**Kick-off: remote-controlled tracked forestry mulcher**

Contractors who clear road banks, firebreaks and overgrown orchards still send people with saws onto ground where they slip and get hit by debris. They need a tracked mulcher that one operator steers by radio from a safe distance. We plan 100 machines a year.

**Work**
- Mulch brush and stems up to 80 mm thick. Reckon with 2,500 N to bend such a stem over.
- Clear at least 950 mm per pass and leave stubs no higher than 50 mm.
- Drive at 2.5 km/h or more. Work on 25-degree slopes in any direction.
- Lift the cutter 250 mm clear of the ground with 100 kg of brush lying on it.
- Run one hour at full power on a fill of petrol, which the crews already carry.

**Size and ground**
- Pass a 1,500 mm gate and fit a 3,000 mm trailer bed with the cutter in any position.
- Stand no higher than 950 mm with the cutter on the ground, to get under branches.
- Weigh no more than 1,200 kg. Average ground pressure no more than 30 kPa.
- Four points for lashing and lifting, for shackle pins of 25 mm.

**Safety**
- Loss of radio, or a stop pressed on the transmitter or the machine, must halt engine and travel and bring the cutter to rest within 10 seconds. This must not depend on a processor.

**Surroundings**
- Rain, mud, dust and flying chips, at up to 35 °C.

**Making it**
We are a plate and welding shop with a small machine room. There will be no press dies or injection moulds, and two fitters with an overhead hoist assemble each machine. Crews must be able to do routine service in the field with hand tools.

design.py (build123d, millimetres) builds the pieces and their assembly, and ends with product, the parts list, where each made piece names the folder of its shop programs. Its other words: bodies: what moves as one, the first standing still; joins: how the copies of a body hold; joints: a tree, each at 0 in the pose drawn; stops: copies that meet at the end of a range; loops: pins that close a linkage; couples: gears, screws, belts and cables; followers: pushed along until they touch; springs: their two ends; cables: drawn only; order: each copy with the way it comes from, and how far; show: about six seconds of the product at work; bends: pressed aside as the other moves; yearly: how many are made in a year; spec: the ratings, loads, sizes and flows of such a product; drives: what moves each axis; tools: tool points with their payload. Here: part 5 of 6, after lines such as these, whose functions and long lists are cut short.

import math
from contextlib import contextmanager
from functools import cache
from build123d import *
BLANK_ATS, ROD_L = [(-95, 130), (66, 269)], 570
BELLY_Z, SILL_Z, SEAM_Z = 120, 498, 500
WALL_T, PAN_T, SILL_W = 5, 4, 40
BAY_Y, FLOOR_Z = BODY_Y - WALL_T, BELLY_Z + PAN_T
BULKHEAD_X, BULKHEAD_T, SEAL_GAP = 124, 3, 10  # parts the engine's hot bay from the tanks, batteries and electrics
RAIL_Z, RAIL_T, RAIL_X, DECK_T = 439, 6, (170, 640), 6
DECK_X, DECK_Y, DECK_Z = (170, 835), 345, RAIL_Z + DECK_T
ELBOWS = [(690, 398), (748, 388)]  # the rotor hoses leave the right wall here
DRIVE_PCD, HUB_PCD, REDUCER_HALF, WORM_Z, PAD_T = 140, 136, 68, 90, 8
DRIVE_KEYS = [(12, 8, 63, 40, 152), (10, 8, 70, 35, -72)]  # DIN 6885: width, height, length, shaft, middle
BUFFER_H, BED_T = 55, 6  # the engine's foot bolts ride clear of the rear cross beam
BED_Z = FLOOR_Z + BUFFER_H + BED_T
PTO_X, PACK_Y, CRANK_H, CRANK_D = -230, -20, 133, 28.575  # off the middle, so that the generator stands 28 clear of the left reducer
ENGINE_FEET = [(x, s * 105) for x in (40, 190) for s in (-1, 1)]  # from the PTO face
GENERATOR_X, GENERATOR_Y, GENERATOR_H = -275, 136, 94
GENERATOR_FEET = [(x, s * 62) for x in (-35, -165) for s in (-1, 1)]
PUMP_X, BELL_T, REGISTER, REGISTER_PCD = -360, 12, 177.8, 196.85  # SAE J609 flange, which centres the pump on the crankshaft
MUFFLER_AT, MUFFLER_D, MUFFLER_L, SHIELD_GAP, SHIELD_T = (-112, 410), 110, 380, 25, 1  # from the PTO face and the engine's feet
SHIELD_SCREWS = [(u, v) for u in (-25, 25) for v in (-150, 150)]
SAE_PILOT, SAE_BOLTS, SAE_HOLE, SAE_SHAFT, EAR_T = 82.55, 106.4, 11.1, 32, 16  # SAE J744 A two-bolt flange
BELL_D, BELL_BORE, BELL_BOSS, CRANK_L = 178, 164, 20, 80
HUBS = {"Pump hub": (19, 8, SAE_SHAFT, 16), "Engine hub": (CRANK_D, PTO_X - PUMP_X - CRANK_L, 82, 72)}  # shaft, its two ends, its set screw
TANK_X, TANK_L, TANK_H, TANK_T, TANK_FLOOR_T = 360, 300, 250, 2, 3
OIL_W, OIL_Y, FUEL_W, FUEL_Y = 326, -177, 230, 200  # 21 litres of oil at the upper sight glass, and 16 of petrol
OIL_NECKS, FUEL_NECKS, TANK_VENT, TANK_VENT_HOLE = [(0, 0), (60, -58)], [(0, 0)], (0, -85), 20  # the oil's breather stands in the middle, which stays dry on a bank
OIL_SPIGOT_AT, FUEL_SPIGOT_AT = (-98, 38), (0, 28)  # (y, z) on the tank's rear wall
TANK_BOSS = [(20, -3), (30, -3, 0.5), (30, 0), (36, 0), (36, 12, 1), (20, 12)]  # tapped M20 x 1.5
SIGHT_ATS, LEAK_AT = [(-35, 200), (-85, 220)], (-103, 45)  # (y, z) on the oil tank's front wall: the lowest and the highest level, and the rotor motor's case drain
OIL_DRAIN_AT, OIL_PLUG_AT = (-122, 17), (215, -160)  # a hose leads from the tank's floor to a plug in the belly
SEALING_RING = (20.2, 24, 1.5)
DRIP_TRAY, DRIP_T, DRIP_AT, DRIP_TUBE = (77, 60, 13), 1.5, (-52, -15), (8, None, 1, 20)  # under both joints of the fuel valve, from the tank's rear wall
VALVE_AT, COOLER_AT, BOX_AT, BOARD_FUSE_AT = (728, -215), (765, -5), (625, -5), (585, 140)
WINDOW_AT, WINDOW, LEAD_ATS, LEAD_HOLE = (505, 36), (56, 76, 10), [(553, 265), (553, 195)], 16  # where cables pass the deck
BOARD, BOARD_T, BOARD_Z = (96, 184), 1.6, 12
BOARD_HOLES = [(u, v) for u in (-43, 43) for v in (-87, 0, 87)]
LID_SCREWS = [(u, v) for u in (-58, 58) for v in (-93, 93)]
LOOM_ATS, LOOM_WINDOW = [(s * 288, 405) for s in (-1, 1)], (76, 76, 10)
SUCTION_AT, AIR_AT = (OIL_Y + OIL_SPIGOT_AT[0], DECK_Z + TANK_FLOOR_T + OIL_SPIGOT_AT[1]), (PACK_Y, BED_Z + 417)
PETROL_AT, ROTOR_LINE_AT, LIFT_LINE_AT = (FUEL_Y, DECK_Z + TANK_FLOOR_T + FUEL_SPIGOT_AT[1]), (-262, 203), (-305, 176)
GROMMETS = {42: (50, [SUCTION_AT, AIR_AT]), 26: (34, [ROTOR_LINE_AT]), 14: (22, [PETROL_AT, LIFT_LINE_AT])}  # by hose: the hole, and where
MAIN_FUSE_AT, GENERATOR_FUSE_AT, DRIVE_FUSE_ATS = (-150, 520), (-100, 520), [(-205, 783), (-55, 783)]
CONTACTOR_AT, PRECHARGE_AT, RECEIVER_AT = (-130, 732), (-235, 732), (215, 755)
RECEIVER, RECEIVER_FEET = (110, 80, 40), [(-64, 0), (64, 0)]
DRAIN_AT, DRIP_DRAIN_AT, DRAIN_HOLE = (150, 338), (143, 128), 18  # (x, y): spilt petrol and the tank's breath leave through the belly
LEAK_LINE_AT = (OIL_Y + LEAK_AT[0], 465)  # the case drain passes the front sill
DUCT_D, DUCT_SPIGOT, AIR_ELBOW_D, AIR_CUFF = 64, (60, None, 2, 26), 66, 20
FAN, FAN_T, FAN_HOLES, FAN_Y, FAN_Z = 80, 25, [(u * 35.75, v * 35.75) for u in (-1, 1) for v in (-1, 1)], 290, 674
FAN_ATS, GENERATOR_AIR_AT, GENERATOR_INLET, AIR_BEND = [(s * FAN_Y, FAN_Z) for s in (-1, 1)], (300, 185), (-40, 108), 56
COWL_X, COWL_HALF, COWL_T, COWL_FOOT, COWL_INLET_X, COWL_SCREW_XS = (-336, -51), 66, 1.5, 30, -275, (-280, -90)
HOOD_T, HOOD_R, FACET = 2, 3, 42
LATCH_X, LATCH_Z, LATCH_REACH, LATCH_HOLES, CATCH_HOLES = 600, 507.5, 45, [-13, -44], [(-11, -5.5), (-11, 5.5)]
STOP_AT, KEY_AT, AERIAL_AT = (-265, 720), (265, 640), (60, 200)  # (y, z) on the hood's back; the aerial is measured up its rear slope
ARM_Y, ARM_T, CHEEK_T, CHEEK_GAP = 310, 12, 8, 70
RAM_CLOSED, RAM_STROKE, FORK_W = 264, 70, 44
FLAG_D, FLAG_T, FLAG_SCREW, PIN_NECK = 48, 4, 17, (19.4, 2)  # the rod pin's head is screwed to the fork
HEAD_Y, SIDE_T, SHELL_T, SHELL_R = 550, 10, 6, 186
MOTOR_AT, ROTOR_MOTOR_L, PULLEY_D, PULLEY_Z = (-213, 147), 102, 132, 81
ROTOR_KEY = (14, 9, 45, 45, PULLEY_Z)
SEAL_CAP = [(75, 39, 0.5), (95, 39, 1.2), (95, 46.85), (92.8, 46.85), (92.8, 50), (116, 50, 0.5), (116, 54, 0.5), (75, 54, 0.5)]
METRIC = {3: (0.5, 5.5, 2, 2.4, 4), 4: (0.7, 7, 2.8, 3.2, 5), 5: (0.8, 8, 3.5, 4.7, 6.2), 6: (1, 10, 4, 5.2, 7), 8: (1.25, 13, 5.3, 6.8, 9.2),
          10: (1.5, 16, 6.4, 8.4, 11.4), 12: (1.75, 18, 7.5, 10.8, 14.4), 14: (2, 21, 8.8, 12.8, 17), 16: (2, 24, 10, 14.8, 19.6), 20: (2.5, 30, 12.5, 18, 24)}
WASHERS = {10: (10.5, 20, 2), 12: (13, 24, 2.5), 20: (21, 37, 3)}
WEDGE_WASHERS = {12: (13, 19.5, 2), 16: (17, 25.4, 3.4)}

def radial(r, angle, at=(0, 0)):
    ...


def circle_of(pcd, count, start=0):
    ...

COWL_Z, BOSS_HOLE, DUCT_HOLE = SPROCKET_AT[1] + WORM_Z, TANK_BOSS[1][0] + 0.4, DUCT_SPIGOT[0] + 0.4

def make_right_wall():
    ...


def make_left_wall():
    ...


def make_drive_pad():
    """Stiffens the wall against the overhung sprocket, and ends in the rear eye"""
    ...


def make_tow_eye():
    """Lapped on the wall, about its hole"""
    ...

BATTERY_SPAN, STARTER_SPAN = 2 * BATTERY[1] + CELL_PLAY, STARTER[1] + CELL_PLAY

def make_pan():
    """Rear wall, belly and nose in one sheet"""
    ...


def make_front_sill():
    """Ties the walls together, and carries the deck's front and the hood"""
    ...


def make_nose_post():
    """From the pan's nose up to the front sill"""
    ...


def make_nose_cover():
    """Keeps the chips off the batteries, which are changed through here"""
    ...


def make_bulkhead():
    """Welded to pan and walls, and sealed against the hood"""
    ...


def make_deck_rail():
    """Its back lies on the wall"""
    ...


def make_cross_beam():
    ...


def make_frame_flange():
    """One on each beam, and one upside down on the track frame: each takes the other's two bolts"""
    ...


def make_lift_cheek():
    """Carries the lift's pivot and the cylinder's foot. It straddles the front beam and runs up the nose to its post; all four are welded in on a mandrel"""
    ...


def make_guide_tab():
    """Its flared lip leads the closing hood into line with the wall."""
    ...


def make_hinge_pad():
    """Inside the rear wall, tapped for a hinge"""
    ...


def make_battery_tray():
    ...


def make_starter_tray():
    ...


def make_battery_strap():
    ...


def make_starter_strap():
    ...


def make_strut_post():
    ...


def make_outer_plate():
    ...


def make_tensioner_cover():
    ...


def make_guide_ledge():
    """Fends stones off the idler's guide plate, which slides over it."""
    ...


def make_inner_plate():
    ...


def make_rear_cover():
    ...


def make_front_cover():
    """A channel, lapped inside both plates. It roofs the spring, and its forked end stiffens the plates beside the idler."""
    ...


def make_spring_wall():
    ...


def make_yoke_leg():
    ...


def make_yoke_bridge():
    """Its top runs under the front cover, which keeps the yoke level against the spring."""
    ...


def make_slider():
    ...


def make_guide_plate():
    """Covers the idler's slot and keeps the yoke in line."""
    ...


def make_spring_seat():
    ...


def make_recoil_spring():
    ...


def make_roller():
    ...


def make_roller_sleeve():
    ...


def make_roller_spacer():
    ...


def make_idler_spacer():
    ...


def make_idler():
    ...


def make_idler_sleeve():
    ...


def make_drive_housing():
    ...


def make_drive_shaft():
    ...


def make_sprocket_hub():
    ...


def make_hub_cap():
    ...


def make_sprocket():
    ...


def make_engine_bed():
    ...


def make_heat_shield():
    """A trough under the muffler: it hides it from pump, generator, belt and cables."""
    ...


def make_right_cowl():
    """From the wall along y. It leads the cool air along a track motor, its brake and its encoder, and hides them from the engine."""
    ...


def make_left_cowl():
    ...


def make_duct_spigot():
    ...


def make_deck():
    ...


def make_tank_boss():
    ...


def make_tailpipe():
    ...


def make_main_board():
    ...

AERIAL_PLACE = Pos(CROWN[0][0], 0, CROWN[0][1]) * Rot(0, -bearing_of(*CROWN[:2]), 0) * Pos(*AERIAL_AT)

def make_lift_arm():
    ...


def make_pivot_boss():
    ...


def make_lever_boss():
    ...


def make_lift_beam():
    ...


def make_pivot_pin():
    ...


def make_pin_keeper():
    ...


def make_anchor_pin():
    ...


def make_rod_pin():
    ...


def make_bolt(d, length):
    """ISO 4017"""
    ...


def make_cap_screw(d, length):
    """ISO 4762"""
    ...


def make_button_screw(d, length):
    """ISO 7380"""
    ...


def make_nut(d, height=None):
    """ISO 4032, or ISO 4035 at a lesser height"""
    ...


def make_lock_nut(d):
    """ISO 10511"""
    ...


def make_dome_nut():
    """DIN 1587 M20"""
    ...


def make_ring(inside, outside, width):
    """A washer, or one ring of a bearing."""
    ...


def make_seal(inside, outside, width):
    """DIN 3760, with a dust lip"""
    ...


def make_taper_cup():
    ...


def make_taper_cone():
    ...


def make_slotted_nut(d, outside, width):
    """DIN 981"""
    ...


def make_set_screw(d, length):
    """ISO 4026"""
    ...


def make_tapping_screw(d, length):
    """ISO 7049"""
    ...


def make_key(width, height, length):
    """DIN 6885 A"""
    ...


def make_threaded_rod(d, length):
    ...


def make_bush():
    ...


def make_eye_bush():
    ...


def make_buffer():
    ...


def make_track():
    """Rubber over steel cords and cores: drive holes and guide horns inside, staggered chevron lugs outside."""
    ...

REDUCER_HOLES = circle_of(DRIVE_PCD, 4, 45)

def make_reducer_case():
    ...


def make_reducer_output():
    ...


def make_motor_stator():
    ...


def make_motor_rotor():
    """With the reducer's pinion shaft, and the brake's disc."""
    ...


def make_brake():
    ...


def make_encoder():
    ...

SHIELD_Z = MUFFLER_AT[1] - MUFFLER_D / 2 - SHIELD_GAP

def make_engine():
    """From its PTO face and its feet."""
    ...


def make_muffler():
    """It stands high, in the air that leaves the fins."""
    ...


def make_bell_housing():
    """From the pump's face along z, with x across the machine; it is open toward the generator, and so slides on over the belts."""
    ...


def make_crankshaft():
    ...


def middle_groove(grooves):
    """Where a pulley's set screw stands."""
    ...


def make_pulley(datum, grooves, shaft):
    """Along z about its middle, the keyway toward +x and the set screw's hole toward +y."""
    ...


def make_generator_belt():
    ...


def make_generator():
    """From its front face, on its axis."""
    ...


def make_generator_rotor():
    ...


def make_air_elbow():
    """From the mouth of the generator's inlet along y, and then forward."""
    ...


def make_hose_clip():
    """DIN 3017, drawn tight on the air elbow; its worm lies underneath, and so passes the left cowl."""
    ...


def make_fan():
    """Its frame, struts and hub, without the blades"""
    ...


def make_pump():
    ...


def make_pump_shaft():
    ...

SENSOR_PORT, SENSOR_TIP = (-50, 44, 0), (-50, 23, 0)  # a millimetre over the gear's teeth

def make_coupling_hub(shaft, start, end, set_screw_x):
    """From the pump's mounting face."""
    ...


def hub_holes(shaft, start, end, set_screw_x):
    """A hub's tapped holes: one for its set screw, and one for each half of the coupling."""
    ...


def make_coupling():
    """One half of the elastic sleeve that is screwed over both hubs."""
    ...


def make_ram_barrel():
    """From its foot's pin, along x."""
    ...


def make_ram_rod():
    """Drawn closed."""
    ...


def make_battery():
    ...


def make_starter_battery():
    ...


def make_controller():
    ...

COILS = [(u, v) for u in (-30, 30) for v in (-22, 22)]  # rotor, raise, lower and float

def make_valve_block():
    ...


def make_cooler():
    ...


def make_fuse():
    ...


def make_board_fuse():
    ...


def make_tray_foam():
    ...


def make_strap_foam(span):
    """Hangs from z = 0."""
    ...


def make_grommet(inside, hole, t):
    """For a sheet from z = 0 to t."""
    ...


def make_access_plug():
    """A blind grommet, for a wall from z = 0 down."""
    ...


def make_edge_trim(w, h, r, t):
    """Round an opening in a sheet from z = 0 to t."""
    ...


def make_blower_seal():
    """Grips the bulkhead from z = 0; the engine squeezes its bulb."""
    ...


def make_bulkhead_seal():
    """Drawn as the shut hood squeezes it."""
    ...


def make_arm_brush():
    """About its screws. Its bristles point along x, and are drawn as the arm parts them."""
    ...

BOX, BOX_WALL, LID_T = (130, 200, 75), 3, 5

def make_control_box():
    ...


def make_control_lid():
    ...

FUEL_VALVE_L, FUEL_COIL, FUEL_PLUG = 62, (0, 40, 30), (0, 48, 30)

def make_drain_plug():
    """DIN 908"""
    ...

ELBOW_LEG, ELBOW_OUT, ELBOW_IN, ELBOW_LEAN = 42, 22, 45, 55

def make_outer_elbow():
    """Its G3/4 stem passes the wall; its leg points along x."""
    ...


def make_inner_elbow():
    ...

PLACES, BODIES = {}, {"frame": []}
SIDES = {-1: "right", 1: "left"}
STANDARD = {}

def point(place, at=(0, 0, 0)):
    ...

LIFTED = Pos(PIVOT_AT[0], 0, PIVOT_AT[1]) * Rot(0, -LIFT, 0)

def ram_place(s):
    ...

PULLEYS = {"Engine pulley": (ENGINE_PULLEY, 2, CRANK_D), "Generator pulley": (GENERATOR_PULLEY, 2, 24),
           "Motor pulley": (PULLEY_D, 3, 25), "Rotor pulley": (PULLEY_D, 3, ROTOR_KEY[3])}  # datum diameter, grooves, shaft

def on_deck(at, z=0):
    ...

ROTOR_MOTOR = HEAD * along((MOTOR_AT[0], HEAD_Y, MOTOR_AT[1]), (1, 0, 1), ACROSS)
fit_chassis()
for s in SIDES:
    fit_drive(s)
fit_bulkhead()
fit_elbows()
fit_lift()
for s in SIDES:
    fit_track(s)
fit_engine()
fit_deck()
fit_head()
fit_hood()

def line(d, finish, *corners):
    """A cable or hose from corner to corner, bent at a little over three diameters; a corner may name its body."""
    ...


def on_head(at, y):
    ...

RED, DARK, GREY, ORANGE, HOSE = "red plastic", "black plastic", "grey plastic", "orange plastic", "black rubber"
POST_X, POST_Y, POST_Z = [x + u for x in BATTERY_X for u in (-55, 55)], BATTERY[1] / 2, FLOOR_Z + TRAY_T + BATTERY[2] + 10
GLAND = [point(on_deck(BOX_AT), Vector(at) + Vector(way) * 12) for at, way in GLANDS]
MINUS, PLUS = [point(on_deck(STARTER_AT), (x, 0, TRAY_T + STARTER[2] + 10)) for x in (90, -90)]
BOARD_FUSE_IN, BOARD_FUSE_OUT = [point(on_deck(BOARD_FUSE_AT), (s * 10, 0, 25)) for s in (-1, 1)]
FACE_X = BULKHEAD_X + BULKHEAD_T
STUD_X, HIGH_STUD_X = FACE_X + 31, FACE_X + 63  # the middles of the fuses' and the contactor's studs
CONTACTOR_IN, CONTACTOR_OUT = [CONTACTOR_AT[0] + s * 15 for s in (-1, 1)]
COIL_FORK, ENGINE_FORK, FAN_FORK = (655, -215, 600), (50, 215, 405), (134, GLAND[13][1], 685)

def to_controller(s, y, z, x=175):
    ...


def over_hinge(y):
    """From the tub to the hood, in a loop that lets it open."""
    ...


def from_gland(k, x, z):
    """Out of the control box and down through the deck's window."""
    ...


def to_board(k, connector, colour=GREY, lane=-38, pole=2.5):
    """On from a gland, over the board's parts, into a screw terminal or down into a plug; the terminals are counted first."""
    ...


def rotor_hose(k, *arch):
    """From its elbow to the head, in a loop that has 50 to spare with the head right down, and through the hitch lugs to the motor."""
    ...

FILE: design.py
POWER = [
    *[line(14, DARK, (POST_X[1] + 9, s * POST_Y, POST_Z - 2), (POST_X[2] - 9, s * POST_Y, POST_Z - 2)) for s in SIDES],
    line(14, DARK, (POST_X[3], 9 - POST_Y, POST_Z - 2), (POST_X[3], POST_Y - 9, POST_Z - 2)),
    line(14, RED, (POST_X[0], -POST_Y, POST_Z), (POST_X[0], -POST_Y, 398), (STUD_X, MAIN_FUSE_AT[0], 398), (STUD_X, MAIN_FUSE_AT[0], MAIN_FUSE_AT[1] - 37)),
    line(14, RED, (STUD_X, MAIN_FUSE_AT[0], MAIN_FUSE_AT[1] + 37), (STUD_X, MAIN_FUSE_AT[0], 620), (HIGH_STUD_X, CONTACTOR_IN, 670),
         (HIGH_STUD_X, CONTACTOR_IN, CONTACTOR_AT[1] - 7)),
    *[line(9, RED, (HIGH_STUD_X, CONTACTOR_OUT, CONTACTOR_AT[1] + 7), (HIGH_STUD_X, CONTACTOR_OUT, z), (STUD_X, y - s * 37, z)) for s, (y, z) in zip(SIDES, DRIVE_FUSE_ATS)],
    line(9, RED, (STUD_X, DRIVE_FUSE_ATS[0][0] - 30, DRIVE_FUSE_ATS[0][1] - 7), (STUD_X, DRIVE_FUSE_ATS[0][0] - 30, 425), *to_controller(-1, 180, 385)),
    line(9, RED, (STUD_X, DRIVE_FUSE_ATS[1][0] + 37, DRIVE_FUSE_ATS[1][1]), (STUD_X, 110, DRIVE_FUSE_ATS[1][1]), (STUD_X, 110, 420), *to_controller(1, 180, 385)),
    *[line(9, DARK, (POST_X[0], POST_Y, POST_Z), (POST_X[0], POST_Y, 376), *to_controller(s, 205, 376, 182)) for s in SIDES],
    *[line(16, ORANGE, (-187, s * 310, 465), (-187, s * 310, 520), (-75, s * 310, 515), (50, s * 306, 425), *to_controller(s, 283, 425, 160)) for s in SIDES],
    line(9, RED, (-455, 181, 375), (-455, 226, 375), (10, 226, 375), (80, 265, 428), (145, 265, 428), (145, -40, 428), (STUD_X, GENERATOR_FUSE_AT[0], 440),
         (STUD_X, GENERATOR_FUSE_AT[0], GENERATOR_FUSE_AT[1] - 37)),
    line(9, RED, (STUD_X, GENERATOR_FUSE_AT[0] - 7, MAIN_FUSE_AT[1] + 30), (STUD_X, MAIN_FUSE_AT[0] + 7, MAIN_FUSE_AT[1] + 30)),
    line(9, DARK, (-420, 181, 360), (-420, 236, 360), (10, 236, 360), (80, 262, 378), (225, 262, 378), (225, POST_Y, POST_Z - 4), (POST_X[0] - 9, POST_Y, POST_Z - 4)),
    *[line(3, RED, (FACE_X + 25, PRECHARGE_AT[0] + u, PRECHARGE_AT[1]), (x, PRECHARGE_AT[0] + u, PRECHARGE_AT[1]), (x, stud, PRECHARGE_AT[1]), (HIGH_STUD_X + 8, stud, PRECHARGE_AT[1]))
      for u, x, stud in ((10, 210, CONTACTOR_IN), (-10, 218, CONTACTOR_OUT))],
    line(9, RED, PLUS, (*PLUS[:2], 700), (*LEAD_ATS[0], 700), (*LEAD_ATS[0], 404), (90, 262, 404), (40, 250, 270), (-40, 205, 270), (-40, 158, 270)),
    line(9, DARK, MINUS, (*MINUS[:2], 715), (*LEAD_ATS[1], 715), (*LEAD_ATS[1], 404), (230, 240, 392), (190, 268, 390), (70, 268, 390), (70, 200, 335), (70, 155, 335)),
    line(5, RED, PLUS, (*PLUS[:2], 680), (*BOARD_FUSE_IN[:2], 680), BOARD_FUSE_IN),
    line(5, RED, BOARD_FUSE_OUT, (*BOARD_FUSE_OUT[:2], GLAND[7][2]), GLAND[7]),
    line(5, DARK, MINUS, (*MINUS[:2], 680), (GLAND[9][0], 135, 680), (GLAND[9][0], 135, GLAND[9][2]), GLAND[9]),
]
FUEL_VALVE, AERIAL_END = PLACES["Fuel valve"][0], point(AERIAL_PLACE, (0, 0, HOOD_T - 16))
FUEL_LEAD = point(FUEL_VALVE, FUEL_PLUG)

SIGNALS = [
    *[line(7, GREY, *from_gland(k, 492, 418), *to_controller(s, 228, 418)) for s, k in ((-1, 1), (1, 5))],
    *[line(5, GREY, (-66, s * 317, 427), (-66, s * 317, 445), (20, s * 317, 445), (90, s * 312, 385), (135, s * 312, 385), *to_controller(s, 288, 385, 182)) for s in SIDES],
    line(6, GREY, GLAND[10], (525, *GLAND[10][1:]), (490, 5, 481), (235, 5, 481), (235, 5, CONTACTOR_AT[1]), (165, -60, CONTACTOR_AT[1]), (165, CONTACTOR_AT[0] + 29, CONTACTOR_AT[1])),
    line(4, GREY, (147, CONTACTOR_AT[0] - 29, CONTACTOR_AT[1]), (147, PRECHARGE_AT[0] + 18, PRECHARGE_AT[1])),
    line(7, GREY, GLAND[11], (528, *GLAND[11][1:]), (490, 20, 520), (260, 20, 520), (260, 20, RECEIVER_AT[1]), (147, 135, RECEIVER_AT[1]),
         (147, RECEIVER_AT[0] - RECEIVER[0] / 2, RECEIVER_AT[1])),
    line(5, GREY, GLAND[3], (535, *GLAND[3][1:]), (500, 50, 545), (FUEL_LEAD[0], 50, 545), (*FUEL_LEAD[:2], 545), FUEL_LEAD),
    line(8, GREY, *from_gland(4, 520, 411), (215, 296, 428), (195, 296, 400), (50, 296, 400), ENGINE_FORK),
    line(8, GREY, ENGINE_FORK, (50, 179.5, 405)),
    line(5, GREY, ENGINE_FORK, (-435, 215, 405), (-435, 160, 415), (-435, 160, 391)),  # the generator's enable
    line(7, GREY, *from_gland(2, 520, 415), (230, 273, 415), (60, 273, 415), (0, 238, 415), *over_hinge(238), ("hood", (-450, *KEY_AT)), ("hood", (-516, *KEY_AT))),
    # The stop button's four cores keep to the right wall, away from the key's cable and the starter's on the left.
    line(6, GREY, GLAND[12], (528, *GLAND[12][1:]), (523, 6, 462), (523, 6, 408), (175, -317, 408), (105, -317, 408), (30, -362, 486.5), (-370, -362, 486.5),
         (-505, -295, 436), *over_hinge(-295)[1:], ("hood", (-450, *STOP_AT)), ("hood", (-516, *STOP_AT))),
    line(5, GREY, GLAND[13], (530, *GLAND[13][1:]), (530, GLAND[13][1], 708), (FAN_FORK[0], GLAND[13][1], 708), FAN_FORK),
    *[line(4, GREY, FAN_FORK, (FAN_FORK[0], s * (FAN_Y - FAN / 2), FAN_FORK[2])) for s in SIDES],
    line(5, DARK, (142, 242, RECEIVER_AT[1] - RECEIVER[1] / 2), (142, 242, 600), (140, 258, 500), (156, 258, 415), (100, 258, 415), (40, 226, 415), *over_hinge(226),
         ("hood", point(AERIAL_PLACE, (0, 0, -90))), ("hood", AERIAL_END)),  # coaxial
    line(7, GREY, GLAND[6], (595, -150, 493), (595, -215, 600), COIL_FORK),
    *[line(5, GREY, COIL_FORK, (VALVE_AT[0] - 62, VALVE_AT[1], 650), (VALVE_AT[0] + x, VALVE_AT[1] + y, 650), (VALVE_AT[0] + x, VALVE_AT[1] + y, DECK_Z + 185)) for x, y in COILS],
    line(6, GREY, GLAND[8], (655, -138, 493), (655, -138, 567), (690, COOLER_AT[1], 567), (717, COOLER_AT[1], 567)),
    line(5, GREY, *from_gland(0, 520, 345), (560, 215, 345), (590, ARM_Y, 385), *[("lift", point(LIFTED, (u, ARM_Y, v))) for u, v in ((120, 42), (420, 16))],
         on_head(radial(95, 135, MOTOR_AT), 285), *[("lift", point(ROTOR_MOTOR, (SENSOR_PORT[0], SENSOR_PORT[1] + out, 0))) for out in (51, 15)]),
]
LEADS = [
    to_board(7, 0, RED, pole=0), to_board(9, 0, DARK, pole=5),  # battery
    to_board(2, 1),  # key switch
    to_board(12, 4, lane=-30), to_board(12, 20, lane=2),  # the stop button's two contacts
    to_board(13, 2, lane=-26),  # the cowls' fans
    to_board(8, 2), to_board(8, 14),  # the cooler's fan and sensor
    to_board(11, 3), to_board(11, 13, lane=26),  # the receiver's stop relays, and its supply and data
    to_board(10, 5, lane=-34), to_board(10, 15, lane=8),  # the contactor's coil and its auxiliary contact
    *[to_board(6, valve) for valve in (6, 7, 8, 9)],
    to_board(4, 10, lane=-34), to_board(4, 11, lane=-30), to_board(4, 16, lane=20), to_board(4, 19, lane=8),  # ignition, starter, governor and magneto
    to_board(3, 10, pole=0), to_board(3, 10, lane=-34, pole=5),  # the fuel valve, across the ignition's two poles
    to_board(0, 12, lane=14),  # speed sensor
    to_board(1, 17, lane=14), to_board(5, 18, lane=20),  # track controllers
]
OIL_TANK, DRIP_END = on_deck((TANK_X, OIL_Y), TANK_FLOOR_T), point(PLACES["Drip tube"][0], (0, 0, -DRIP_TUBE[-1] / 2))
BOSS_H, DUCT_X = TANK_BOSS[-1][1], FACE_X - DUCT_SPIGOT[-1]
OIL_DRAIN, LEAK_PORT = point(OIL_TANK, (*OIL_DRAIN_AT, -TANK_FLOOR_T - BOSS_H)), radial(32, 135, MOTOR_AT)
AIR_ELBOW = PLACES["Air elbow"][0]
PUMP_PORTS = [(x, PACK_Y - 44, BED_Z + CRANK_H) for x in (-395, -450, -500)]
HOSES = [
    line(13, HOSE, point(FUEL_VALVE, (0, 0, FUEL_VALVE_L)), (70, *PETROL_AT), (-18, 225, 525), (-18, PACK_Y, 525), (-60, PACK_Y, 525)),  # petrol
    line(9, HOSE, (TANK_X, FUEL_Y + 80, 705), (TANK_X, DRAIN_AT[1], 705), (*DRAIN_AT, 640), (*DRAIN_AT, BELLY_Z - 15)),  # drains the spill tray
    line(6, HOSE, (TANK_X - 24, FUEL_Y + TANK_VENT[1], 710), (250, FUEL_Y + TANK_VENT[1], 710), (250, DRAIN_AT[1], 710), (250, DRAIN_AT[1], 671)),  # the vent joins it
    line(42, HOSE, (FACE_X + 10, *AIR_AT), (50, *AIR_AT)),  # cool air for the air cleaner
    line(9, HOSE, DRIP_END, (*DRIP_END[:2], 400), (*DRIP_DRAIN_AT, 365), (*DRIP_DRAIN_AT, BELLY_Z - 15)),  # drains the drip tray
    *[line(DUCT_D, HOSE, (DUCT_X, y, z), (COWL_INLET_X, y, z), (COWL_INLET_X, y, COWL_Z + COWL_HALF + DUCT_SPIGOT[-1])) for y, z in FAN_ATS],  # cool air for the track motors
    line(DUCT_D, HOSE, (DUCT_X, *GENERATOR_AIR_AT), (50, *GENERATOR_AIR_AT), *[point(AIR_ELBOW, (AIR_BEND + out, AIR_BEND, 0)) for out in (70, AIR_CUFF)]),  # and for the generator
    line(18, HOSE, OIL_DRAIN, (*OIL_DRAIN[:2], 340), (*OIL_PLUG_AT, 220), (*OIL_PLUG_AT, FLOOR_Z + BOSS_H)),  # to the oil's drain plug
    line(14, HOSE, *[point(OIL_TANK, (TANK_L / 2 + out, *LEAK_AT)) for out in (BOSS_H, 60)], (640, *LEAK_LINE_AT), (880, *LEAK_LINE_AT), (1030, LEAK_LINE_AT[0], 510),
         on_head(LEAK_PORT, 200), on_head(LEAK_PORT, HEAD_Y - ROTOR_MOTOR_L)),  # the rotor motor's case drain
    line(42, HOSE, (170, *SUCTION_AT), (10, *SUCTION_AT), (-15, -255, 245), (-255, -240, 245), (-395, -185, 318), PUMP_PORTS[0]),  # suction
    line(26, HOSE, PUMP_PORTS[1], (-450, -155, 318), (-405, -205, 225), (-250, *ROTOR_LINE_AT), (160, *ROTOR_LINE_AT), (235, -235, 203), (768, -222, 203), (768, -222, DECK_Z)),
    line(14, HOSE, PUMP_PORTS[2], (-500, -185, 318), (-450, -228, 197), (-330, *LIFT_LINE_AT), (155, *LIFT_LINE_AT), (230, -235, 176), (680, -225, 176), (738, -192, 176),
         (738, -192, DECK_Z)),
    *[line(14, HOSE, (x, y, DECK_Z), (x, y, z), (port[0], s * ARM_Y, z), (f"{SIDES[s]} cylinder", port))
      for s, y in ((-1, -238), (1, -192)) for x, z, u in ((685, 388, 143), (708, 366, 48)) for port in [point(ram_place(s), (u, 0, 35))]],
    *[line(26, HOSE, (x, ELBOW_IN - BAY_Y, z + ELBOW_LEG), (x, ELBOW_IN - BAY_Y, 530), (x, VALVE_AT[1] - 45, 530)) for x, z in ELBOWS],
    rotor_hose(0, (830, -500, 510), (940, -520, 435)),
    rotor_hose(1, (920, -435, 455), (1010, -520, 380)),
    line(26, HOSE, (775, -170, 530), (775, -120, 530)),  # to the cooler
    line(26, HOSE, (785, -120, 668), (785, -235, 668), (650, -235, 680), (550, -235, 749), (472, -235, 749)),  # to the filter
]

# ================================================================ Pieces

YELLOW, BLACK, BRIGHT = "#f7c600 paint", "#1b1c1e paint", "zinc steel"
S235, S355, C45, CRMO, WEAR, IRON = "mild steel S235", "structural steel S355", "steel C45", "alloy steel 42CrMo4", "wear steel 450 HB", "ductile iron"


def made(material, finish, *names):
    return {name: {"folder": name.lower().replace(" ", "_").replace("-", "_"), "material": material, "finish": finish} for name in names}


def bought(text, material, *parts, **more):
    """parts: (piece, finish, grams, its threads ...)"""
    return {name: {"bought": text, "material": material, "finish": finish, "grams": grams, **({"threads": list(threads)} if threads else {}), **more}
            for name, finish, grams, *threads in parts}


def thread(d, a, b, pitch=None, male=False):
    return {"male": male, "d": d, "pitch": pitch or METRIC[d][0], "from": list(a), "to": list(b)}


def z_thread(d, z0, z1, pitch=None, male=False, at=(0, 0)):
    return thread(d, (*at, z0), (*at, z1), pitch, male)


SWITCH_THREAD = z_thread(22, 0, -16, 1.5, True)
PIECES = {
    **made(S355, BLACK, "Right wall", "Left wall", "Pan", "Cross beam", "Frame flange", "Lift cheek", "Guide tab", "Outer plate", "Inner plate", "Rear cover",
           "Front cover", "Spring wall", "Yoke leg", "Yoke bridge", "Guide plate", "Engine bed", "Deck", "Lift arm", "Pivot boss", "Lift beam", "Drum", "Drum disc",
           "Right stub", "Left stub", "Limiter ring", "Tooth holder", "Anti-wrap ring", "Slot filler", "Drive pad", "Tow eye", "Guide ledge", "Lever boss"),
    **made(S235, BLACK, "Front sill", "Nose post", "Hinge pad", "Nose cover", "Deck rail", "Battery tray", "Starter tray", "Battery strap", "Starter strap", "Strut post", "Strut plate",
           "Bulkhead", "Tensioner cover", "Balance weight", "Oil tank floor", "Oil tank shell", "Tank baffle", "Tank boss", "Drip tray", "Drip tube",
           "Fuel tank floor", "Fuel tank shell", "Tank end", "Filler neck", "Oil spigot", "Fuel spigot", "Vent", "Intake grille", "Right cowl", "Left cowl", "Duct spigot"),
    **made(S235, YELLOW, "Hood top", "Right hood side", "Left hood side", "Top beam", "Right gusset", "Left gusset", "Case rim", "Case lid", "Case post"),
    **made(S355, YELLOW, "Right side plate", "Left side plate", "Shell", "Hitch lug", "Skid web", "Wear cheek", "Push arm", "Brace", "Crossbar", "Hinge rail", "Strut rail",
           "Skid rib"),
    **made(S235, BRIGHT, "Hitch shim", "Pin keeper", "Buffer bracket"),
    **made(WEAR, YELLOW, "Skid runner", "Liner", "Counter blade"),
    **made(C45, BLACK, "Roller", "Sprocket", "Sprocket hub", "Bearing cap", "Seal cap"),
    **made(C45, BRIGHT, "Roller sleeve", "Idler sleeve", "Slider", "Spring seat", "Hub cap", "Pulley spacer", "Roller spacer", "Idler spacer"),
    **made(IRON, BLACK, "Idler", "Drive housing", "Bearing housing"),
    **made(CRMO, "blackened steel", "Drive shaft", "Tooth", "Pivot pin", "Anchor pin", "Rod pin"),
    **made("spring steel", BLACK, "Recoil spring"),
    **made("stainless steel 304", "stainless steel", "Tailpipe", "Heat shield"),
    **made("FR4", "green plastic", "Main board"),
    **{name: {"bought": code, "finish": "blackened steel" if name in ("Cap screw M14x40", "Button screw M6x10") else BRIGHT} for name, code in STANDARD.items()},
    **{name: {"bought": code} for name, code in [("Nut M20", "ISO4032 M20"), ("Thin nut M20", "ISO4035 M20"), ("Tension rod", f"ROD M20x{ROD_L}"), ("E-clip 6", "DIN6799 6")]},
    **bought("button head screw ISO 7380-1 M12 x 40, class 10.9", "steel", ("Button screw M12x40", BRIGHT, 39, z_thread(12, 0, -40, male=True))),
    **bought("ball bearing 6205-2RS, 25 x 52 x 15", "bearing steel 100Cr6", ("Bearing 6205 inner", "bright steel", 45), ("Bearing 6205 outer", "bright steel", 85)),
    **bought("ball bearing 6206-2RS, 30 x 62 x 16", "bearing steel 100Cr6", ("Bearing 6206 inner", "bright steel", 70), ("Bearing 6206 outer", "bright steel", 130)),
    **bought("tapered roller bearing ISO 355 3DB, size 30208, bore 40, outside 80, width 19.75", "bearing steel 100Cr6", ("Bearing 30208 cone", "bright steel", 280),
             ("Bearing 30208 cup", "bright steel", 140)),
    **bought("spherical roller bearing 22210, 50 x 90 x 23", "bearing steel 100Cr6", ("Bearing 22210 inner", "bright steel", 240),
             ("Bearing 22210 outer", "bright steel", 370)),
    **{name: piece for size in ("55x80x10", "58x72x8", "60x75x8", "32x52x7", "40x62x7")
       for name, piece in bought(f"shaft seal {size.replace('x', ' x ')} NBR, double lip", "rubber NBR", (f"Seal {size}", "black rubber", 30)).items()},
    **{name: piece for w, h, length, *_ in DRIVE_KEYS + [ROTOR_KEY]
       for name, piece in bought(f"parallel key DIN 6885 A {w} x {h} x {length}", C45, (f"Key {w}x{h}x{length}", "bright steel", 43)).items()},
    **bought("self-locking slotted nut KM8, M40 x 1.5", "steel", ("Lock nut KM8", "bright steel", 85, z_thread(40, 0, 9, 1.5))),
    **bought("self-locking slotted nut KM10, M50 x 1.5", "steel", ("Lock nut KM10", "bright steel", 145, z_thread(50, 0, 11, 1.5))),
    **bought("wrapped composite bush 20 x 23 x 20, ISO 3547, PTFE-lined", "steel", ("Eye bush", "bright steel", 15)),
    **bought("blind grommet for a 70 mm hole in 5 mm plate", "rubber EPDM", ("Access plug", "black rubber", 20)),
    **bought("flanged bush 30 x 36 x 25, bronze with graphite plugs", "phosphor bronze", ("Pivot bush", "bronze", 95)),
    **bought("shaft end washer 13 x 56 x 6", "steel", ("Shaft end washer", BRIGHT, 110)),
    **bought("grease nipple DIN 71412 A M10 x 1", "steel", ("Grease nipple", BRIGHT, 7, z_thread(10, 0, -5.5, 1, True))),
    **bought("rubber track 200 x 72 x 46, steel cords and cores", "rubber NR", ("Track", "#2b2a29 rubber", 32000)),
    **bought("brushless servo gear motor 48 V 3 kW 3000 rpm, with 40:1 helical-hypoid reducer size 90 (500 N m, 92%), 16 N m spring brake with hand release, and encoder",
             "steel and aluminium",
             ("Reducer case", "grey paint", 8500, *[thread(12, (x, s * REDUCER_HALF, z), (x, s * (REDUCER_HALF - 22), z)) for x, z in REDUCER_HOLES for s in (-1, 1)]),
             ("Reducer output", "bright steel", 5600), ("Motor stator", BLACK, 7500), ("Motor rotor", "bright steel", 4200), ("Motor brake", BRIGHT, 2200),
             ("Motor encoder", "black plastic", 200)),
    **bought("petrol engine, V-twin 1000 cc, 26 kW at 3600 rpm, with electronic governor, automatic choke, fuel solenoid, 12 V starter with relay, 30 A charging coil, "
             "shaft 28.575 and muffler", "aluminium and steel",
             ("Engine", "dark grey paint", 39500, *[z_thread(10, 0, 20, at=foot) for foot in ENGINE_FEET],
              *[thread(10, (0, y, CRANK_H + z), (20, y, CRANK_H + z)) for y, z in circle_of(REGISTER_PCD, 4, 45)]), ("Crankshaft", "bright steel", 13000),
             ("Muffler", "stainless steel", 4200, *[z_thread(6, SHIELD_Z, SHIELD_Z + 14, at=(MUFFLER_AT[0] + u, v)) for u, v in SHIELD_SCREWS])),
    **bought("bell housing, SAE J609 register to SAE A tapped M10, open at one side for a belt", "aluminium",
             ("Bell housing", "aluminium", 1600, *[z_thread(10, 0, BELL_BOSS, at=(0, s * SAE_BOLTS / 2)) for s in (-1, 1)])),
    **bought(f"rubber buffer mount 50 x {BUFFER_H} M10, stud and tapped hole", "rubber NR",
             ("Engine mount", "black rubber", 190, z_thread(10, 0, -20, male=True), z_thread(10, BUFFER_H, BUFFER_H - 12))),
    **bought("generator 56 V 7 kW at 5000 rpm, with its own fan and a 60 mm air inlet, rectifier, and charge regulator with enable input", "aluminium and steel",
             ("Generator", "aluminium", 11000, *[z_thread(10, -GENERATOR_H, 16 - GENERATOR_H, at=foot) for foot in GENERATOR_FEET]),
             ("Generator rotor", "bright steel", 6000)),
    **bought("tandem gear pump 14 + 1 cc, 210 bar, SAE A", "aluminium and steel", ("Pump", "aluminium", 4300), ("Pump shaft", "bright steel", 800)),
    **bought("hydraulic gear motor 19 cc, 210 bar, SAE A, for full pressure at both ports, with case drain, outrigger bearing and sensor port", "cast iron and steel",
             ("Rotor motor", BLACK, 6200, thread(12, SENSOR_PORT, SENSOR_TIP, 1)), ("Rotor motor shaft", "bright steel", 1200)),
    **bought("elastic shaft coupling 100 N m with a sleeve in two halves that come off sideways, bores 19 and 28.575, keyed", "steel and polyurethane",
             ("Coupling", "orange plastic", 90), *[(hub, "blackened steel", 420, *[thread(6, *ends) for ends in hub_holes(*sizes)]) for hub, sizes in HUBS.items()]),
    **{name: piece for (name, (datum, grooves, shaft)), grams in zip(PULLEYS.items(), (2250, 1200, 3200, 2900)) for z in [middle_groove(grooves)]
       for piece in bought(f"V-pulley SPA {datum}-{grooves}, bored {shaft} and keyed", "cast iron",
                           (name, "blackened steel", grams, thread(6, (0, shaft / 2, z), (0, datum / 2 - 10, z)))).values()},
    **bought("V-belt XPA 682, of a matched set", "rubber", ("Generator belt", "black rubber", 80)),
    **bought("V-belt XPA 932, of a matched set", "rubber", ("Rotor belt", "black rubber", 110)),
    **bought("hydraulic cylinder 40/25 x 70, cross tube bored 23 H7, fork for a 20 mm flanged pin, 180 bar", "steel", ("Cylinder barrel", BLACK, 1900),
             ("Cylinder rod", "chrome", 1150, *[thread(6, (RAM_CLOSED - FLAG_SCREW, s * FORK_W / 2, 0), (RAM_CLOSED - FLAG_SCREW, s * 11, 0)) for s in (-1, 1)])),
    **bought("hydraulic valve block 60 l/min: rotor valve that shuts the motor's return without current, with 150 bar braking relief and make-up check, "
             "4/3 lift valve, float valve, load-holding and relief valves, four coils 12 V 22 W", "aluminium", ("Valve block", "aluminium", 5700)),
    **bought("oil cooler 60 l/min with guarded fan 12 V 40 W and temperature sensor", "aluminium", ("Oil cooler", BLACK, 4200)),
    **bought("tank-top return filter 60 l/min, 25 micron, with down tube, M52 x 1.5", "aluminium", ("Return filter", "aluminium", 550, z_thread(52, -14, 0, 1.5))),
    **bought("vented filler cap M52 x 1.5", "PA6", ("Filler cap", "black plastic", 45, z_thread(52, -14, 0, 1.5))),
    **bought("oil level sight glass M20 x 1.5, with its NBR seal", "brass", ("Sight glass", "brass", 35, z_thread(20, 0, -10, 1.5, True))),
    **bought("screw plug DIN 908 M20 x 1.5", "steel", ("Drain plug", BRIGHT, 45, z_thread(20, 0, -14, 1.5, True))),
    **bought("flat sealing ring DIN 7603 20 x 24 x 1.5", "copper", ("Sealing ring", "copper", 2)),
    **bought("axial fan 80 x 80 x 25, 12 V 12 W, 130 m3/h free and 70 at 120 Pa, IP67", "PBT-GF30", ("Cowl fan", "black plastic", 110)),
    **bought("air hose elbow 90 degrees, 60 inside", "rubber NBR", ("Air elbow", "black rubber", 90)),
    **bought("worm-drive hose clamp DIN 3017, 50 to 70, 9 wide", "stainless steel", ("Hose clip", "stainless steel", 22)),
    **bought("sealed fuel cap M52 x 1.5", "PA6", ("Fuel cap", "black plastic", 45, z_thread(52, -14, 0, 1.5))),
    **bought("fuel solenoid valve 12 V 6 W, shut without current, M12, with strainer tube and 8 mm barb", "brass", ("Fuel valve", "brass", 190, z_thread(12, 0, -10, male=True))),
    **bought("roll-over vent valve for a 20 mm hole, with its grommet", "rubber NBR", ("Vent valve", "black rubber", 14)),
    **bought("filler spill tray 128 with drain spout", "rubber NBR", ("Spill tray", "black rubber", 55)),
    **bought("carbide tooth tip 50 x 18 x 18, for brazing", "tungsten carbide", ("Tooth tip", "dark grey steel", 160)),
    **bought("bulkhead elbow G3/4, 250 bar", "steel", ("Outer elbow", BLACK, 290, z_thread(26.4, 0, -22, 1.814, True))),
    **bought("swivel elbow G3/4, 250 bar", "steel", ("Inner elbow", BRIGHT, 310, z_thread(26.4, 0, 20, 1.814))),
    **bought("sealed lead-acid battery 12 V 39 Ah", "ABS", ("Traction battery", "dark grey plastic", 12500)),
    **bought("sealed lead-acid starter battery 12 V 50 Ah", "PP", ("Starter battery", "black plastic", 12000)),
    **bought("brushless motor controller 48 V 150 A, with brake output and encoder input, IP65", "aluminium", ("Motor controller", "aluminium", 1500)),
    **bought("sealed contactor 48 V 400 A with auxiliary contact, coil 12 V 8 W", "PA6-GF30", ("Contactor", "black plastic", 430)),
    **bought("precharge relay 48 V with 22 ohm resistor, input 12 V 0.1 A; it holds the contactor's coil back for a second", "PA6-GF30", ("Precharge relay", "black plastic", 40)),
    **bought("fuse 300 A 80 V in its covered holder", "PA6-GF30", ("Main fuse", "black plastic", 130)),
    **bought("fuse 150 A 80 V in its covered holder", "PA6-GF30", ("Branch fuse", "black plastic", 120)),
    **bought("blade fuse 20 A in a sealed holder", "PA6-GF30", ("Board fuse", "black plastic", 20)),
    **bought("self-adhesive EPDM foam strip 40 x 5", "foam", ("Battery foam", "black rubber", 18), ("Starter foam", "black rubber", 10), ("Tray foam", "black rubber", 3)),
    **{name: piece for d, (hole, _) in GROMMETS.items()
       for name, piece in bought(f"grommet for {d} mm hose, {hole} mm hole", "rubber NBR", (f"Grommet {d}", "black rubber", round(d / 7))).items()},
    **bought("grommet for 9 mm hose, 18 mm hole in 4 mm sheet", "rubber NBR", ("Drain grommet", "black rubber", 2)),
    **bought("grommet for 14 mm hose, 22 mm hole in 4 mm sheet", "rubber NBR", ("Sill grommet", "black rubber", 2)),
    **bought("grommet for 9 mm cable, 16 mm hole", "rubber EPDM", ("Grommet 9", "black rubber", 2)),
    **bought("split grommet for 32 mm hose, 40 mm hole", "rubber NBR", ("Hose grommet", "black rubber", 8)),
    **bought("edge trim for 6 mm plate", "rubber EPDM", ("Window trim", "black rubber", 10)),
    **bought("edge trim for 3 mm sheet", "rubber EPDM", ("Loom trim", "black rubber", 9)),
    **bought("edge seal with side bulb for 3 mm sheet", "rubber EPDM", ("Blower seal", "black rubber", 70)),
    **bought("edge seal with top bulb for 3 to 4 mm sheet", "rubber EPDM", ("Bulkhead seal", "black rubber", 130), ("Sill seal", "black rubber", 70)),
    **bought("rubber stop buffer 25 x 30 with M6 stud", "rubber NR", ("Hood buffer", "black rubber", 24, z_thread(6, 0, -14, male=True))),
    **bought("strip brush 255 long, 35 mm nylon bristles, in its holder", "PA6", ("Arm brush", "black plastic", 70)),
    **bought("edge trim for 2 mm sheet", "rubber EPDM", ("Hand trim", "black rubber", 8)),
    **bought("wedge-locking washer pair DIN 25201 for M12", "steel", ("Wedge washer M12", BRIGHT, 3)),
    **bought("wedge-locking washer pair DIN 25201 for M16", "steel", ("Wedge washer M16", BRIGHT, 7)),
    **bought("die-cast enclosure 200 x 130 x 75, IP66, with fourteen M12 cable glands", "aluminium A380",
             ("Control box", "grey paint", 820, *[z_thread(3, BOARD_Z, 3, at=at) for at in BOARD_HOLES], *[z_thread(4, BOX[2], BOX[2] - 12, at=at) for at in LID_SCREWS])),
    **bought("enclosure lid 200 x 130 with gasket", "PC", ("Control box lid", "light grey plastic", 150)),
    **bought("industrial radio receiver 2.4 GHz, 12 V 0.2 A, IP67, with two monitored stop relays 12 V 10 A, tilt sensor and aerial socket", "PA6-GF30",
             ("Radio receiver", "black plastic", 380)),
    **bought("low-profile aerial 2.4 GHz for a 22 mm hole, IP67", "ASA", ("Aerial", "black plastic", 60, SWITCH_THREAD)),
    **bought("inductive speed sensor M12 x 1, 12 V, NPN open collector, range 1.5 mm, with its O-ring and a face that is pressure-proof to 500 bar", "stainless steel 304",
             ("Speed sensor", "stainless steel", 45, z_thread(12, 0, -21, 1, True))),
    **bought("emergency stop mushroom button IP67 for a 22 mm hole, two NC contacts 12 V 10 A", "PA6", ("Stop button", "black plastic", 42, SWITCH_THREAD),
             ("Stop button head", "red plastic", 14)),
    **bought("key switch 22 mm, off and on, 12 V 20 A", "PA6", ("Key switch", "black plastic", 50, SWITCH_THREAD), ("Switch key", BRIGHT, 10)),
    **bought("panel nut M22 x 1.5", "PA6", ("Switch nut", "grey plastic", 4, z_thread(22, 0, 6, 1.5))),
    **bought("butt hinge 64 x 84, 8 mm pin", "stainless steel 304", ("Hinge fixed leaf", "stainless steel", 115), ("Hinge moving leaf", "stainless steel", 90)),
    **bought("hood gas strut 500 N, 685 between its eyes, 300 travel", "steel", ("Gas strut tube", BLACK, 220), ("Gas strut rod", "chrome", 155)),
    **bought("toggle latch 115 x 30 with vinyl grip, wire bail and tapped base, zinc steel, 1000 N", "zinc steel",
             ("Latch base", BRIGHT, 30, *[z_thread(4, 0, 4, at=(x, 0)) for x in LATCH_HOLES]), ("Latch lever", BRIGHT, 24), ("Latch grip", "#e8420f plastic", 3),
             ("Latch bail", BRIGHT, 9)),
    **bought("slotted keeper for toggle latch, 20 wide, zinc steel, 1500 N", "zinc steel", ("Catch", BRIGHT, 8)),
}
PIECES["Bearing housing"]["threads"] = [z_thread(95, 50, 39.15, 1.5)]
PIECES["Bearing cap"]["threads"] = [z_thread(95, 38, 51, 1.5, True)]
PIECES["Seal cap"]["threads"] = [z_thread(95, SEAL_CAP[1][1], SEAL_CAP[2][1], 1.5, True)]

FLOWS = [{"of": medium, "bar": 0.03, "in": point(tank, (*necks[-1], TANK_H + 10)), "out": point(tank, (-TANK_L / 2 - out, *spigot_at)), "bore": clear}
         for medium, y, necks, spigot_at, out, clear in (("oil", OIL_Y, OIL_NECKS, OIL_SPIGOT_AT, 20, 27.5), ("petrol", FUEL_Y, FUEL_NECKS, FUEL_SPIGOT_AT, 68, 4.5))
         for tank in [on_deck((TANK_X, y), TANK_FLOOR_T)]]

if __name__ == "__main__":
    assembly = Compound(children=[
        PLACES["Pan"][0] * make_pan(),  # Pan-1
        *[place * make_cross_beam() for place in PLACES["Cross beam"]],  # Cross beam
        *[place * make_battery_tray() for place in PLACES["Battery tray"]],  # Battery tray
        *[place * make_tank_boss() for place in PLACES["Tank boss"]],  # Tank boss
        PLACES["Bulkhead"][0] * make_bulkhead(),  # Bulkhead-1
        *[place * make_duct_spigot() for place in PLACES["Duct spigot"]],  # Duct spigot
        *[place * make_nose_post() for place in PLACES["Nose post"]],  # Nose post
        *[place * make_lift_cheek() for place in PLACES["Lift cheek"]],  # Lift cheek
        PLACES["Right wall"][0] * make_right_wall(),  # Right wall-1
        *[place * make_frame_flange() for place in PLACES["Frame flange"]],  # Frame flange
        *[place * make_deck_rail() for place in PLACES["Deck rail"]],  # Deck rail
        *[place * make_guide_tab() for place in PLACES["Guide tab"]],  # Guide tab
        *[place * make_strut_post() for place in PLACES["Strut post"]],  # Strut post
        *[place * make_hinge_pad() for place in PLACES["Hinge pad"]],  # Hinge pad
        *[place * make_drive_pad() for place in PLACES["Drive pad"]],  # Drive pad
        *[place * make_tow_eye() for place in PLACES["Tow eye"]],  # Tow eye
        PLACES["Left wall"][0] * make_left_wall(),  # Left wall-1
        PLACES["Front sill"][0] * make_front_sill(),  # Front sill-1
        *[place * make_reducer_case() for place in PLACES["Reducer case"]],  # Reducer case
        *[place * make_reducer_output() for place in PLACES["Reducer output"]],  # Reducer output
        *[place * make_motor_stator() for place in PLACES["Motor stator"]],  # Motor stator
        *[place * make_motor_rotor() for place in PLACES["Motor rotor"]],  # Motor rotor
        *[place * make_brake() for place in PLACES["Motor brake"]],  # Motor brake
        *[place * make_encoder() for place in PLACES["Motor encoder"]],  # Motor encoder
        *[place * make_drive_housing() for place in PLACES["Drive housing"]],  # Drive housing
        *[place * make_taper_cup() for place in PLACES["Bearing 30208 cup"]],  # Bearing 30208 cup
        *[place * make_taper_cone() for place in PLACES["Bearing 30208 cone"]],  # Bearing 30208 cone
        *[place * make_drive_shaft() for place in PLACES["Drive shaft"]],  # Drive shaft
        *[place * make_slotted_nut(40, 58, 9) for place in PLACES["Lock nut KM8"]],  # Lock nut KM8
        *[place * make_key(10, 8, 70) for place in PLACES["Key 10x8x70"]],  # Key 10x8x70
        *[place * make_seal(55, 80, 10) for place in PLACES["Seal 55x80x10"]],  # Seal 55x80x10
        *[place * make_bolt(12, 45) for place in PLACES["Bolt M12x45"]],  # Bolt M12x45
        PLACES["Right cowl"][0] * make_right_cowl(),  # Right cowl-1
        PLACES["Left cowl"][0] * make_left_cowl(),  # Left cowl-1
        *[place * make_inner_plate() for place in PLACES["Inner plate"]],  # Inner plate
        *[place * make_spring_wall() for place in PLACES["Spring wall"]],  # Spring wall
        *[place * make_rear_cover() for place in PLACES["Rear cover"]],  # Rear cover
        *[place * make_front_cover() for place in PLACES["Front cover"]],  # Front cover
        *[place * make_outer_plate() for place in PLACES["Outer plate"]],  # Outer plate
        *[place * make_guide_ledge() for place in PLACES["Guide ledge"]],  # Guide ledge
        *[place * make_ring(*WASHERS[12]) for place in PLACES["Washer M12"]],  # Washer M12
        *[place * make_bolt(12, 25) for place in PLACES["Bolt M12x25"]],  # Bolt M12x25
        *[place * make_lock_nut(12) for place in PLACES["Lock nut M12"]],  # Lock nut M12
        *[place * make_roller() for place in PLACES["Roller"]],  # Roller
        *[place * make_ring(25, 33.6, 15) for place in PLACES["Bearing 6205 inner"]],  # Bearing 6205 inner
        *[place * make_ring(33.7, 52, 15) for place in PLACES["Bearing 6205 outer"]],  # Bearing 6205 outer
        *[place * make_roller_sleeve() for place in PLACES["Roller sleeve"]],  # Roller sleeve
        *[place * make_seal(32, 52, 7) for place in PLACES["Seal 32x52x7"]],  # Seal 32x52x7
        *[place * make_roller_spacer() for place in PLACES["Roller spacer"]],  # Roller spacer
        *[place * make_bolt(20, 140) for place in PLACES["Bolt M20x140"]],  # Bolt M20x140
        *[place * make_ring(*WASHERS[20]) for place in PLACES["Washer M20"]],  # Washer M20
        *[place * make_dome_nut() for place in PLACES["Dome nut M20"]],  # Dome nut M20
        *[place * make_yoke_bridge() for place in PLACES["Yoke bridge"]],  # Yoke bridge
        *[place * make_yoke_leg() for place in PLACES["Yoke leg"]],  # Yoke leg
        *[place * make_threaded_rod(20, ROD_L) for place in PLACES["Tension rod"]],  # Tension rod
        *[place * make_nut(20, 10) for place in PLACES["Thin nut M20"]],  # Thin nut M20
        *[place * make_nut(20) for place in PLACES["Nut M20"]],  # Nut M20
        *[place * make_spring_seat() for place in PLACES["Spring seat"]],  # Spring seat
        *[place * make_recoil_spring() for place in PLACES["Recoil spring"]],  # Recoil spring
        *[place * make_idler() for place in PLACES["Idler"]],  # Idler
        *[place * make_ring(30, 40.3, 16) for place in PLACES["Bearing 6206 inner"]],  # Bearing 6206 inner
        *[place * make_ring(40.4, 62, 16) for place in PLACES["Bearing 6206 outer"]],  # Bearing 6206 outer
        *[place * make_idler_sleeve() for place in PLACES["Idler sleeve"]],  # Idler sleeve
        *[place * make_seal(40, 62, 7) for place in PLACES["Seal 40x62x7"]],  # Seal 40x62x7
        *[place * make_idler_spacer() for place in PLACES["Idler spacer"]],  # Idler spacer
        *[place * make_slider() for place in PLACES["Slider"]],  # Slider
        *[place * make_guide_plate() for place in PLACES["Guide plate"]],  # Guide plate
        *[place * make_bolt(20, 170) for place in PLACES["Bolt M20x170"]],  # Bolt M20x170
        *[place * make_lock_nut(20) for place in PLACES["Lock nut M20"]],  # Lock nut M20
        *[place * make_bolt(12, 35) for place in PLACES["Bolt M12x35"]],  # Bolt M12x35
        *[place * make_key(12, 8, 63) for place in PLACES["Key 12x8x63"]],  # Key 12x8x63
        *[place * make_sprocket_hub() for place in PLACES["Sprocket hub"]],  # Sprocket hub
        *[place * make_sprocket() for place in PLACES["Sprocket"]],  # Sprocket

        *[place * make_cap_screw(10, 30) for place in PLACES["Cap screw M10x30"]],  # Cap screw M10x30
        *[place * make_hub_cap() for place in PLACES["Hub cap"]],  # Hub cap
        *[place * make_ring(*WEDGE_WASHERS[16]) for place in PLACES["Wedge washer M16"]],  # Wedge washer M16
        *[place * make_bolt(16, 50) for place in PLACES["Bolt M16x50"]],  # Bolt M16x50
        *[place * make_track() for place in PLACES["Track"]],  # Track
        *[place * make_tensioner_cover() for place in PLACES["Tensioner cover"]],  # Tensioner cover
        *[place * make_button_screw(6, 10) for place in PLACES["Button screw M6x10"]],  # Button screw M6x10
        PLACES["Blower seal"][0] * make_blower_seal(),  # Blower seal-1
        *[place * make_edge_trim(*LOOM_WINDOW, BULKHEAD_T) for place in PLACES["Loom trim"]],  # Loom trim
        *[place * make_grommet(42.4, GROMMETS[42][0], BULKHEAD_T) for place in PLACES["Grommet 42"]],  # Grommet 42
        PLACES["Grommet 26"][0] * make_grommet(26.4, GROMMETS[26][0], BULKHEAD_T),  # Grommet 26-1
        *[place * make_grommet(14.4, GROMMETS[14][0], BULKHEAD_T) for place in PLACES["Grommet 14"]],  # Grommet 14
        PLACES["Bulkhead seal"][0] * make_bulkhead_seal(),  # Bulkhead seal-1
        *[place * make_grommet(9.4, DRAIN_HOLE, PAN_T) for place in PLACES["Drain grommet"]],  # Drain grommet
        PLACES["Sill grommet"][0] * make_grommet(14.4, GROMMETS[14][0], PAN_T),  # Sill grommet-1
        PLACES["Sealing ring"][0] * make_ring(*SEALING_RING),  # Sealing ring-1
        PLACES["Drain plug"][0] * make_drain_plug(),  # Drain plug-1
        *[place * make_fan() for place in PLACES["Cowl fan"]],  # Cowl fan
        *[place * make_cap_screw(4, 35) for place in PLACES["Cap screw M4x35"]],  # Cap screw M4x35
        *[place * make_lock_nut(4) for place in PLACES["Lock nut M4"]],  # Lock nut M4
        *[place * make_controller() for place in PLACES["Motor controller"]],  # Motor controller
        *[place * make_bolt(5, 16) for place in PLACES["Bolt M5x16"]],  # Bolt M5x16
        *[place * make_lock_nut(5) for place in PLACES["Lock nut M5"]],  # Lock nut M5
        PLACES["Main fuse"][0] * make_fuse(),  # Main fuse-1
        *[place * make_bolt(6, 20) for place in PLACES["Bolt M6x20"]],  # Bolt M6x20
        *[place * make_lock_nut(6) for place in PLACES["Lock nut M6"]],  # Lock nut M6
        *[place * make_fuse() for place in PLACES["Branch fuse"]],  # Branch fuse
        *[place * make_outer_elbow() for place in PLACES["Outer elbow"]],  # Outer elbow
        *[place * make_inner_elbow() for place in PLACES["Inner elbow"]],  # Inner elbow
        PLACES["Lift beam"][0] * make_lift_beam(),  # Lift beam-1
        *[place * make_lift_arm() for place in PLACES["Lift arm"]],  # Lift arm
        *[place * make_pivot_boss() for place in PLACES["Pivot boss"]],  # Pivot boss
        *[place * make_lever_boss() for place in PLACES["Lever boss"]],  # Lever boss
        *[place * make_bush() for place in PLACES["Pivot bush"]],  # Pivot bush
        *[place * make_eye_bush() for place in PLACES["Eye bush"]],  # Eye bush
        *[place * make_ram_barrel() for place in PLACES["Cylinder barrel"]],  # Cylinder barrel
        *[place * make_ram_rod() for place in PLACES["Cylinder rod"]],  # Cylinder rod
        *[place * make_rod_pin() for place in PLACES["Rod pin"]],  # Rod pin
        *[place * make_pivot_pin() for place in PLACES["Pivot pin"]],  # Pivot pin
        *[place * make_anchor_pin() for place in PLACES["Anchor pin"]],  # Anchor pin
        *[place * make_pin_keeper() for place in PLACES["Pin keeper"]],  # Pin keeper
        *[place * make_access_plug() for place in PLACES["Access plug"]],  # Access plug
        *[place * make_bolt(8, 12) for place in PLACES["Bolt M8x12"]],  # Bolt M8x12
        PLACES["Engine bed"][0] * make_engine_bed(),  # Engine bed-1
        *[place * make_buffer() for place in PLACES["Engine mount"]],  # Engine mount
        *[place * make_bolt(10, 16) for place in PLACES["Bolt M10x16"]],  # Bolt M10x16
        PLACES["Engine"][0] * make_engine(),  # Engine-1
        PLACES["Muffler"][0] * make_muffler(),  # Muffler-1
        PLACES["Crankshaft"][0] * make_crankshaft(),  # Crankshaft-1
        PLACES["Engine pulley"][0] * make_pulley(*PULLEYS["Engine pulley"]),  # Engine pulley-1
        *[place * make_set_screw(6, 12) for place in PLACES["Set screw M6x12"]],  # Set screw M6x12
        PLACES["Heat shield"][0] * make_heat_shield(),  # Heat shield-1
        *[place * make_bolt(6, 10) for place in PLACES["Bolt M6x10"]],  # Bolt M6x10
        *[place * make_bolt(10, 20) for place in PLACES["Bolt M10x20"]],  # Bolt M10x20
        PLACES["Bell housing"][0] * make_bell_housing(),  # Bell housing-1
        PLACES["Pump"][0] * make_pump(),  # Pump-1
        PLACES["Pump shaft"][0] * make_pump_shaft(),  # Pump shaft-1
        *[place * make_cap_screw(10, 35) for place in PLACES["Cap screw M10x35"]],  # Cap screw M10x35
        PLACES["Pump hub"][0] * make_coupling_hub(*HUBS["Pump hub"]),  # Pump hub-1
        PLACES["Engine hub"][0] * make_coupling_hub(*HUBS["Engine hub"]),  # Engine hub-1
        *[place * make_coupling() for place in PLACES["Coupling"]],  # Coupling
        *[place * make_cap_screw(6, 12) for place in PLACES["Cap screw M6x12"]],  # Cap screw M6x12
        *[place * make_cap_screw(10, 25) for place in PLACES["Cap screw M10x25"]],  # Cap screw M10x25
        PLACES["Generator"][0] * make_generator(),  # Generator-1
        PLACES["Generator rotor"][0] * make_generator_rotor(),  # Generator rotor-1
        PLACES["Generator pulley"][0] * make_pulley(*PULLEYS["Generator pulley"]),  # Generator pulley-1
        *[place * make_ring(*WASHERS[10]) for place in PLACES["Washer M10"]],  # Washer M10
        *[place * make_bolt(10, 25) for place in PLACES["Bolt M10x25"]],  # Bolt M10x25
        *[place * make_generator_belt() for place in PLACES["Generator belt"]],  # Generator belt
        *[place * make_lock_nut(10) for place in PLACES["Lock nut M10"]],  # Lock nut M10
        PLACES["Air elbow"][0] * make_air_elbow(),  # Air elbow-1
        PLACES["Hose clip"][0] * make_hose_clip(),  # Hose clip-1
        PLACES["Tailpipe"][0] * make_tailpipe(),  # Tailpipe-1
        PLACES["Tapping screw 4.2x9.5"][0] * make_tapping_screw(4.2, 9.5),  # Tapping screw 4.2x9.5-1
        *[place * make_tray_foam() for place in PLACES["Tray foam"]],  # Tray foam
        *[place * make_battery() for place in PLACES["Traction battery"]],  # Traction battery
        *[place * make_battery_strap() for place in PLACES["Battery strap"]],  # Battery strap
        *[place * make_strap_foam(BATTERY_SPAN) for place in PLACES["Battery foam"]],  # Battery foam
        *[place * make_bolt(8, 20) for place in PLACES["Bolt M8x20"]],  # Bolt M8x20
        *[place * make_lock_nut(8) for place in PLACES["Lock nut M8"]],  # Lock nut M8
        PLACES["Nose cover"][0] * make_nose_cover(),  # Nose cover-1
        *[place * make_arm_brush() for place in PLACES["Arm brush"]],  # Arm brush
        *[place * make_bolt(8, 16) for place in PLACES["Bolt M8x16"]],  # Bolt M8x16
        PLACES["Deck"][0] * make_deck(),  # Deck-1
        PLACES["Starter tray"][0] * make_starter_tray(),  # Starter tray-1
        PLACES["Window trim"][0] * make_edge_trim(*WINDOW, DECK_T),  # Window trim-1
        *[place * make_grommet(9.4, LEAD_HOLE, DECK_T) for place in PLACES["Grommet 9"]],  # Grommet 9
        PLACES["Valve block"][0] * make_valve_block(),  # Valve block-1
        *[place * make_bolt(6, 12) for place in PLACES["Bolt M6x12"]],  # Bolt M6x12
        PLACES["Oil cooler"][0] * make_cooler(),  # Oil cooler-1
        PLACES["Board fuse"][0] * make_board_fuse(),  # Board fuse-1
        PLACES["Control box"][0] * make_control_box(),  # Control box-1
        PLACES["Main board"][0] * make_main_board(),  # Main board-1
        *[place * make_cap_screw(3, 8) for place in PLACES["Cap screw M3x8"]],  # Cap screw M3x8
        PLACES["Control box lid"][0] * make_control_lid(),  # Control box lid-1
        *[place * make_cap_screw(4, 12) for place in PLACES["Cap screw M4x12"]],  # Cap screw M4x12
        PLACES["Starter battery"][0] * make_starter_battery(),  # Starter battery-1
        PLACES["Starter strap"][0] * make_starter_strap(),  # Starter strap-1
        PLACES["Starter foam"][0] * make_strap_foam(STARTER_SPAN),  # Starter foam-1
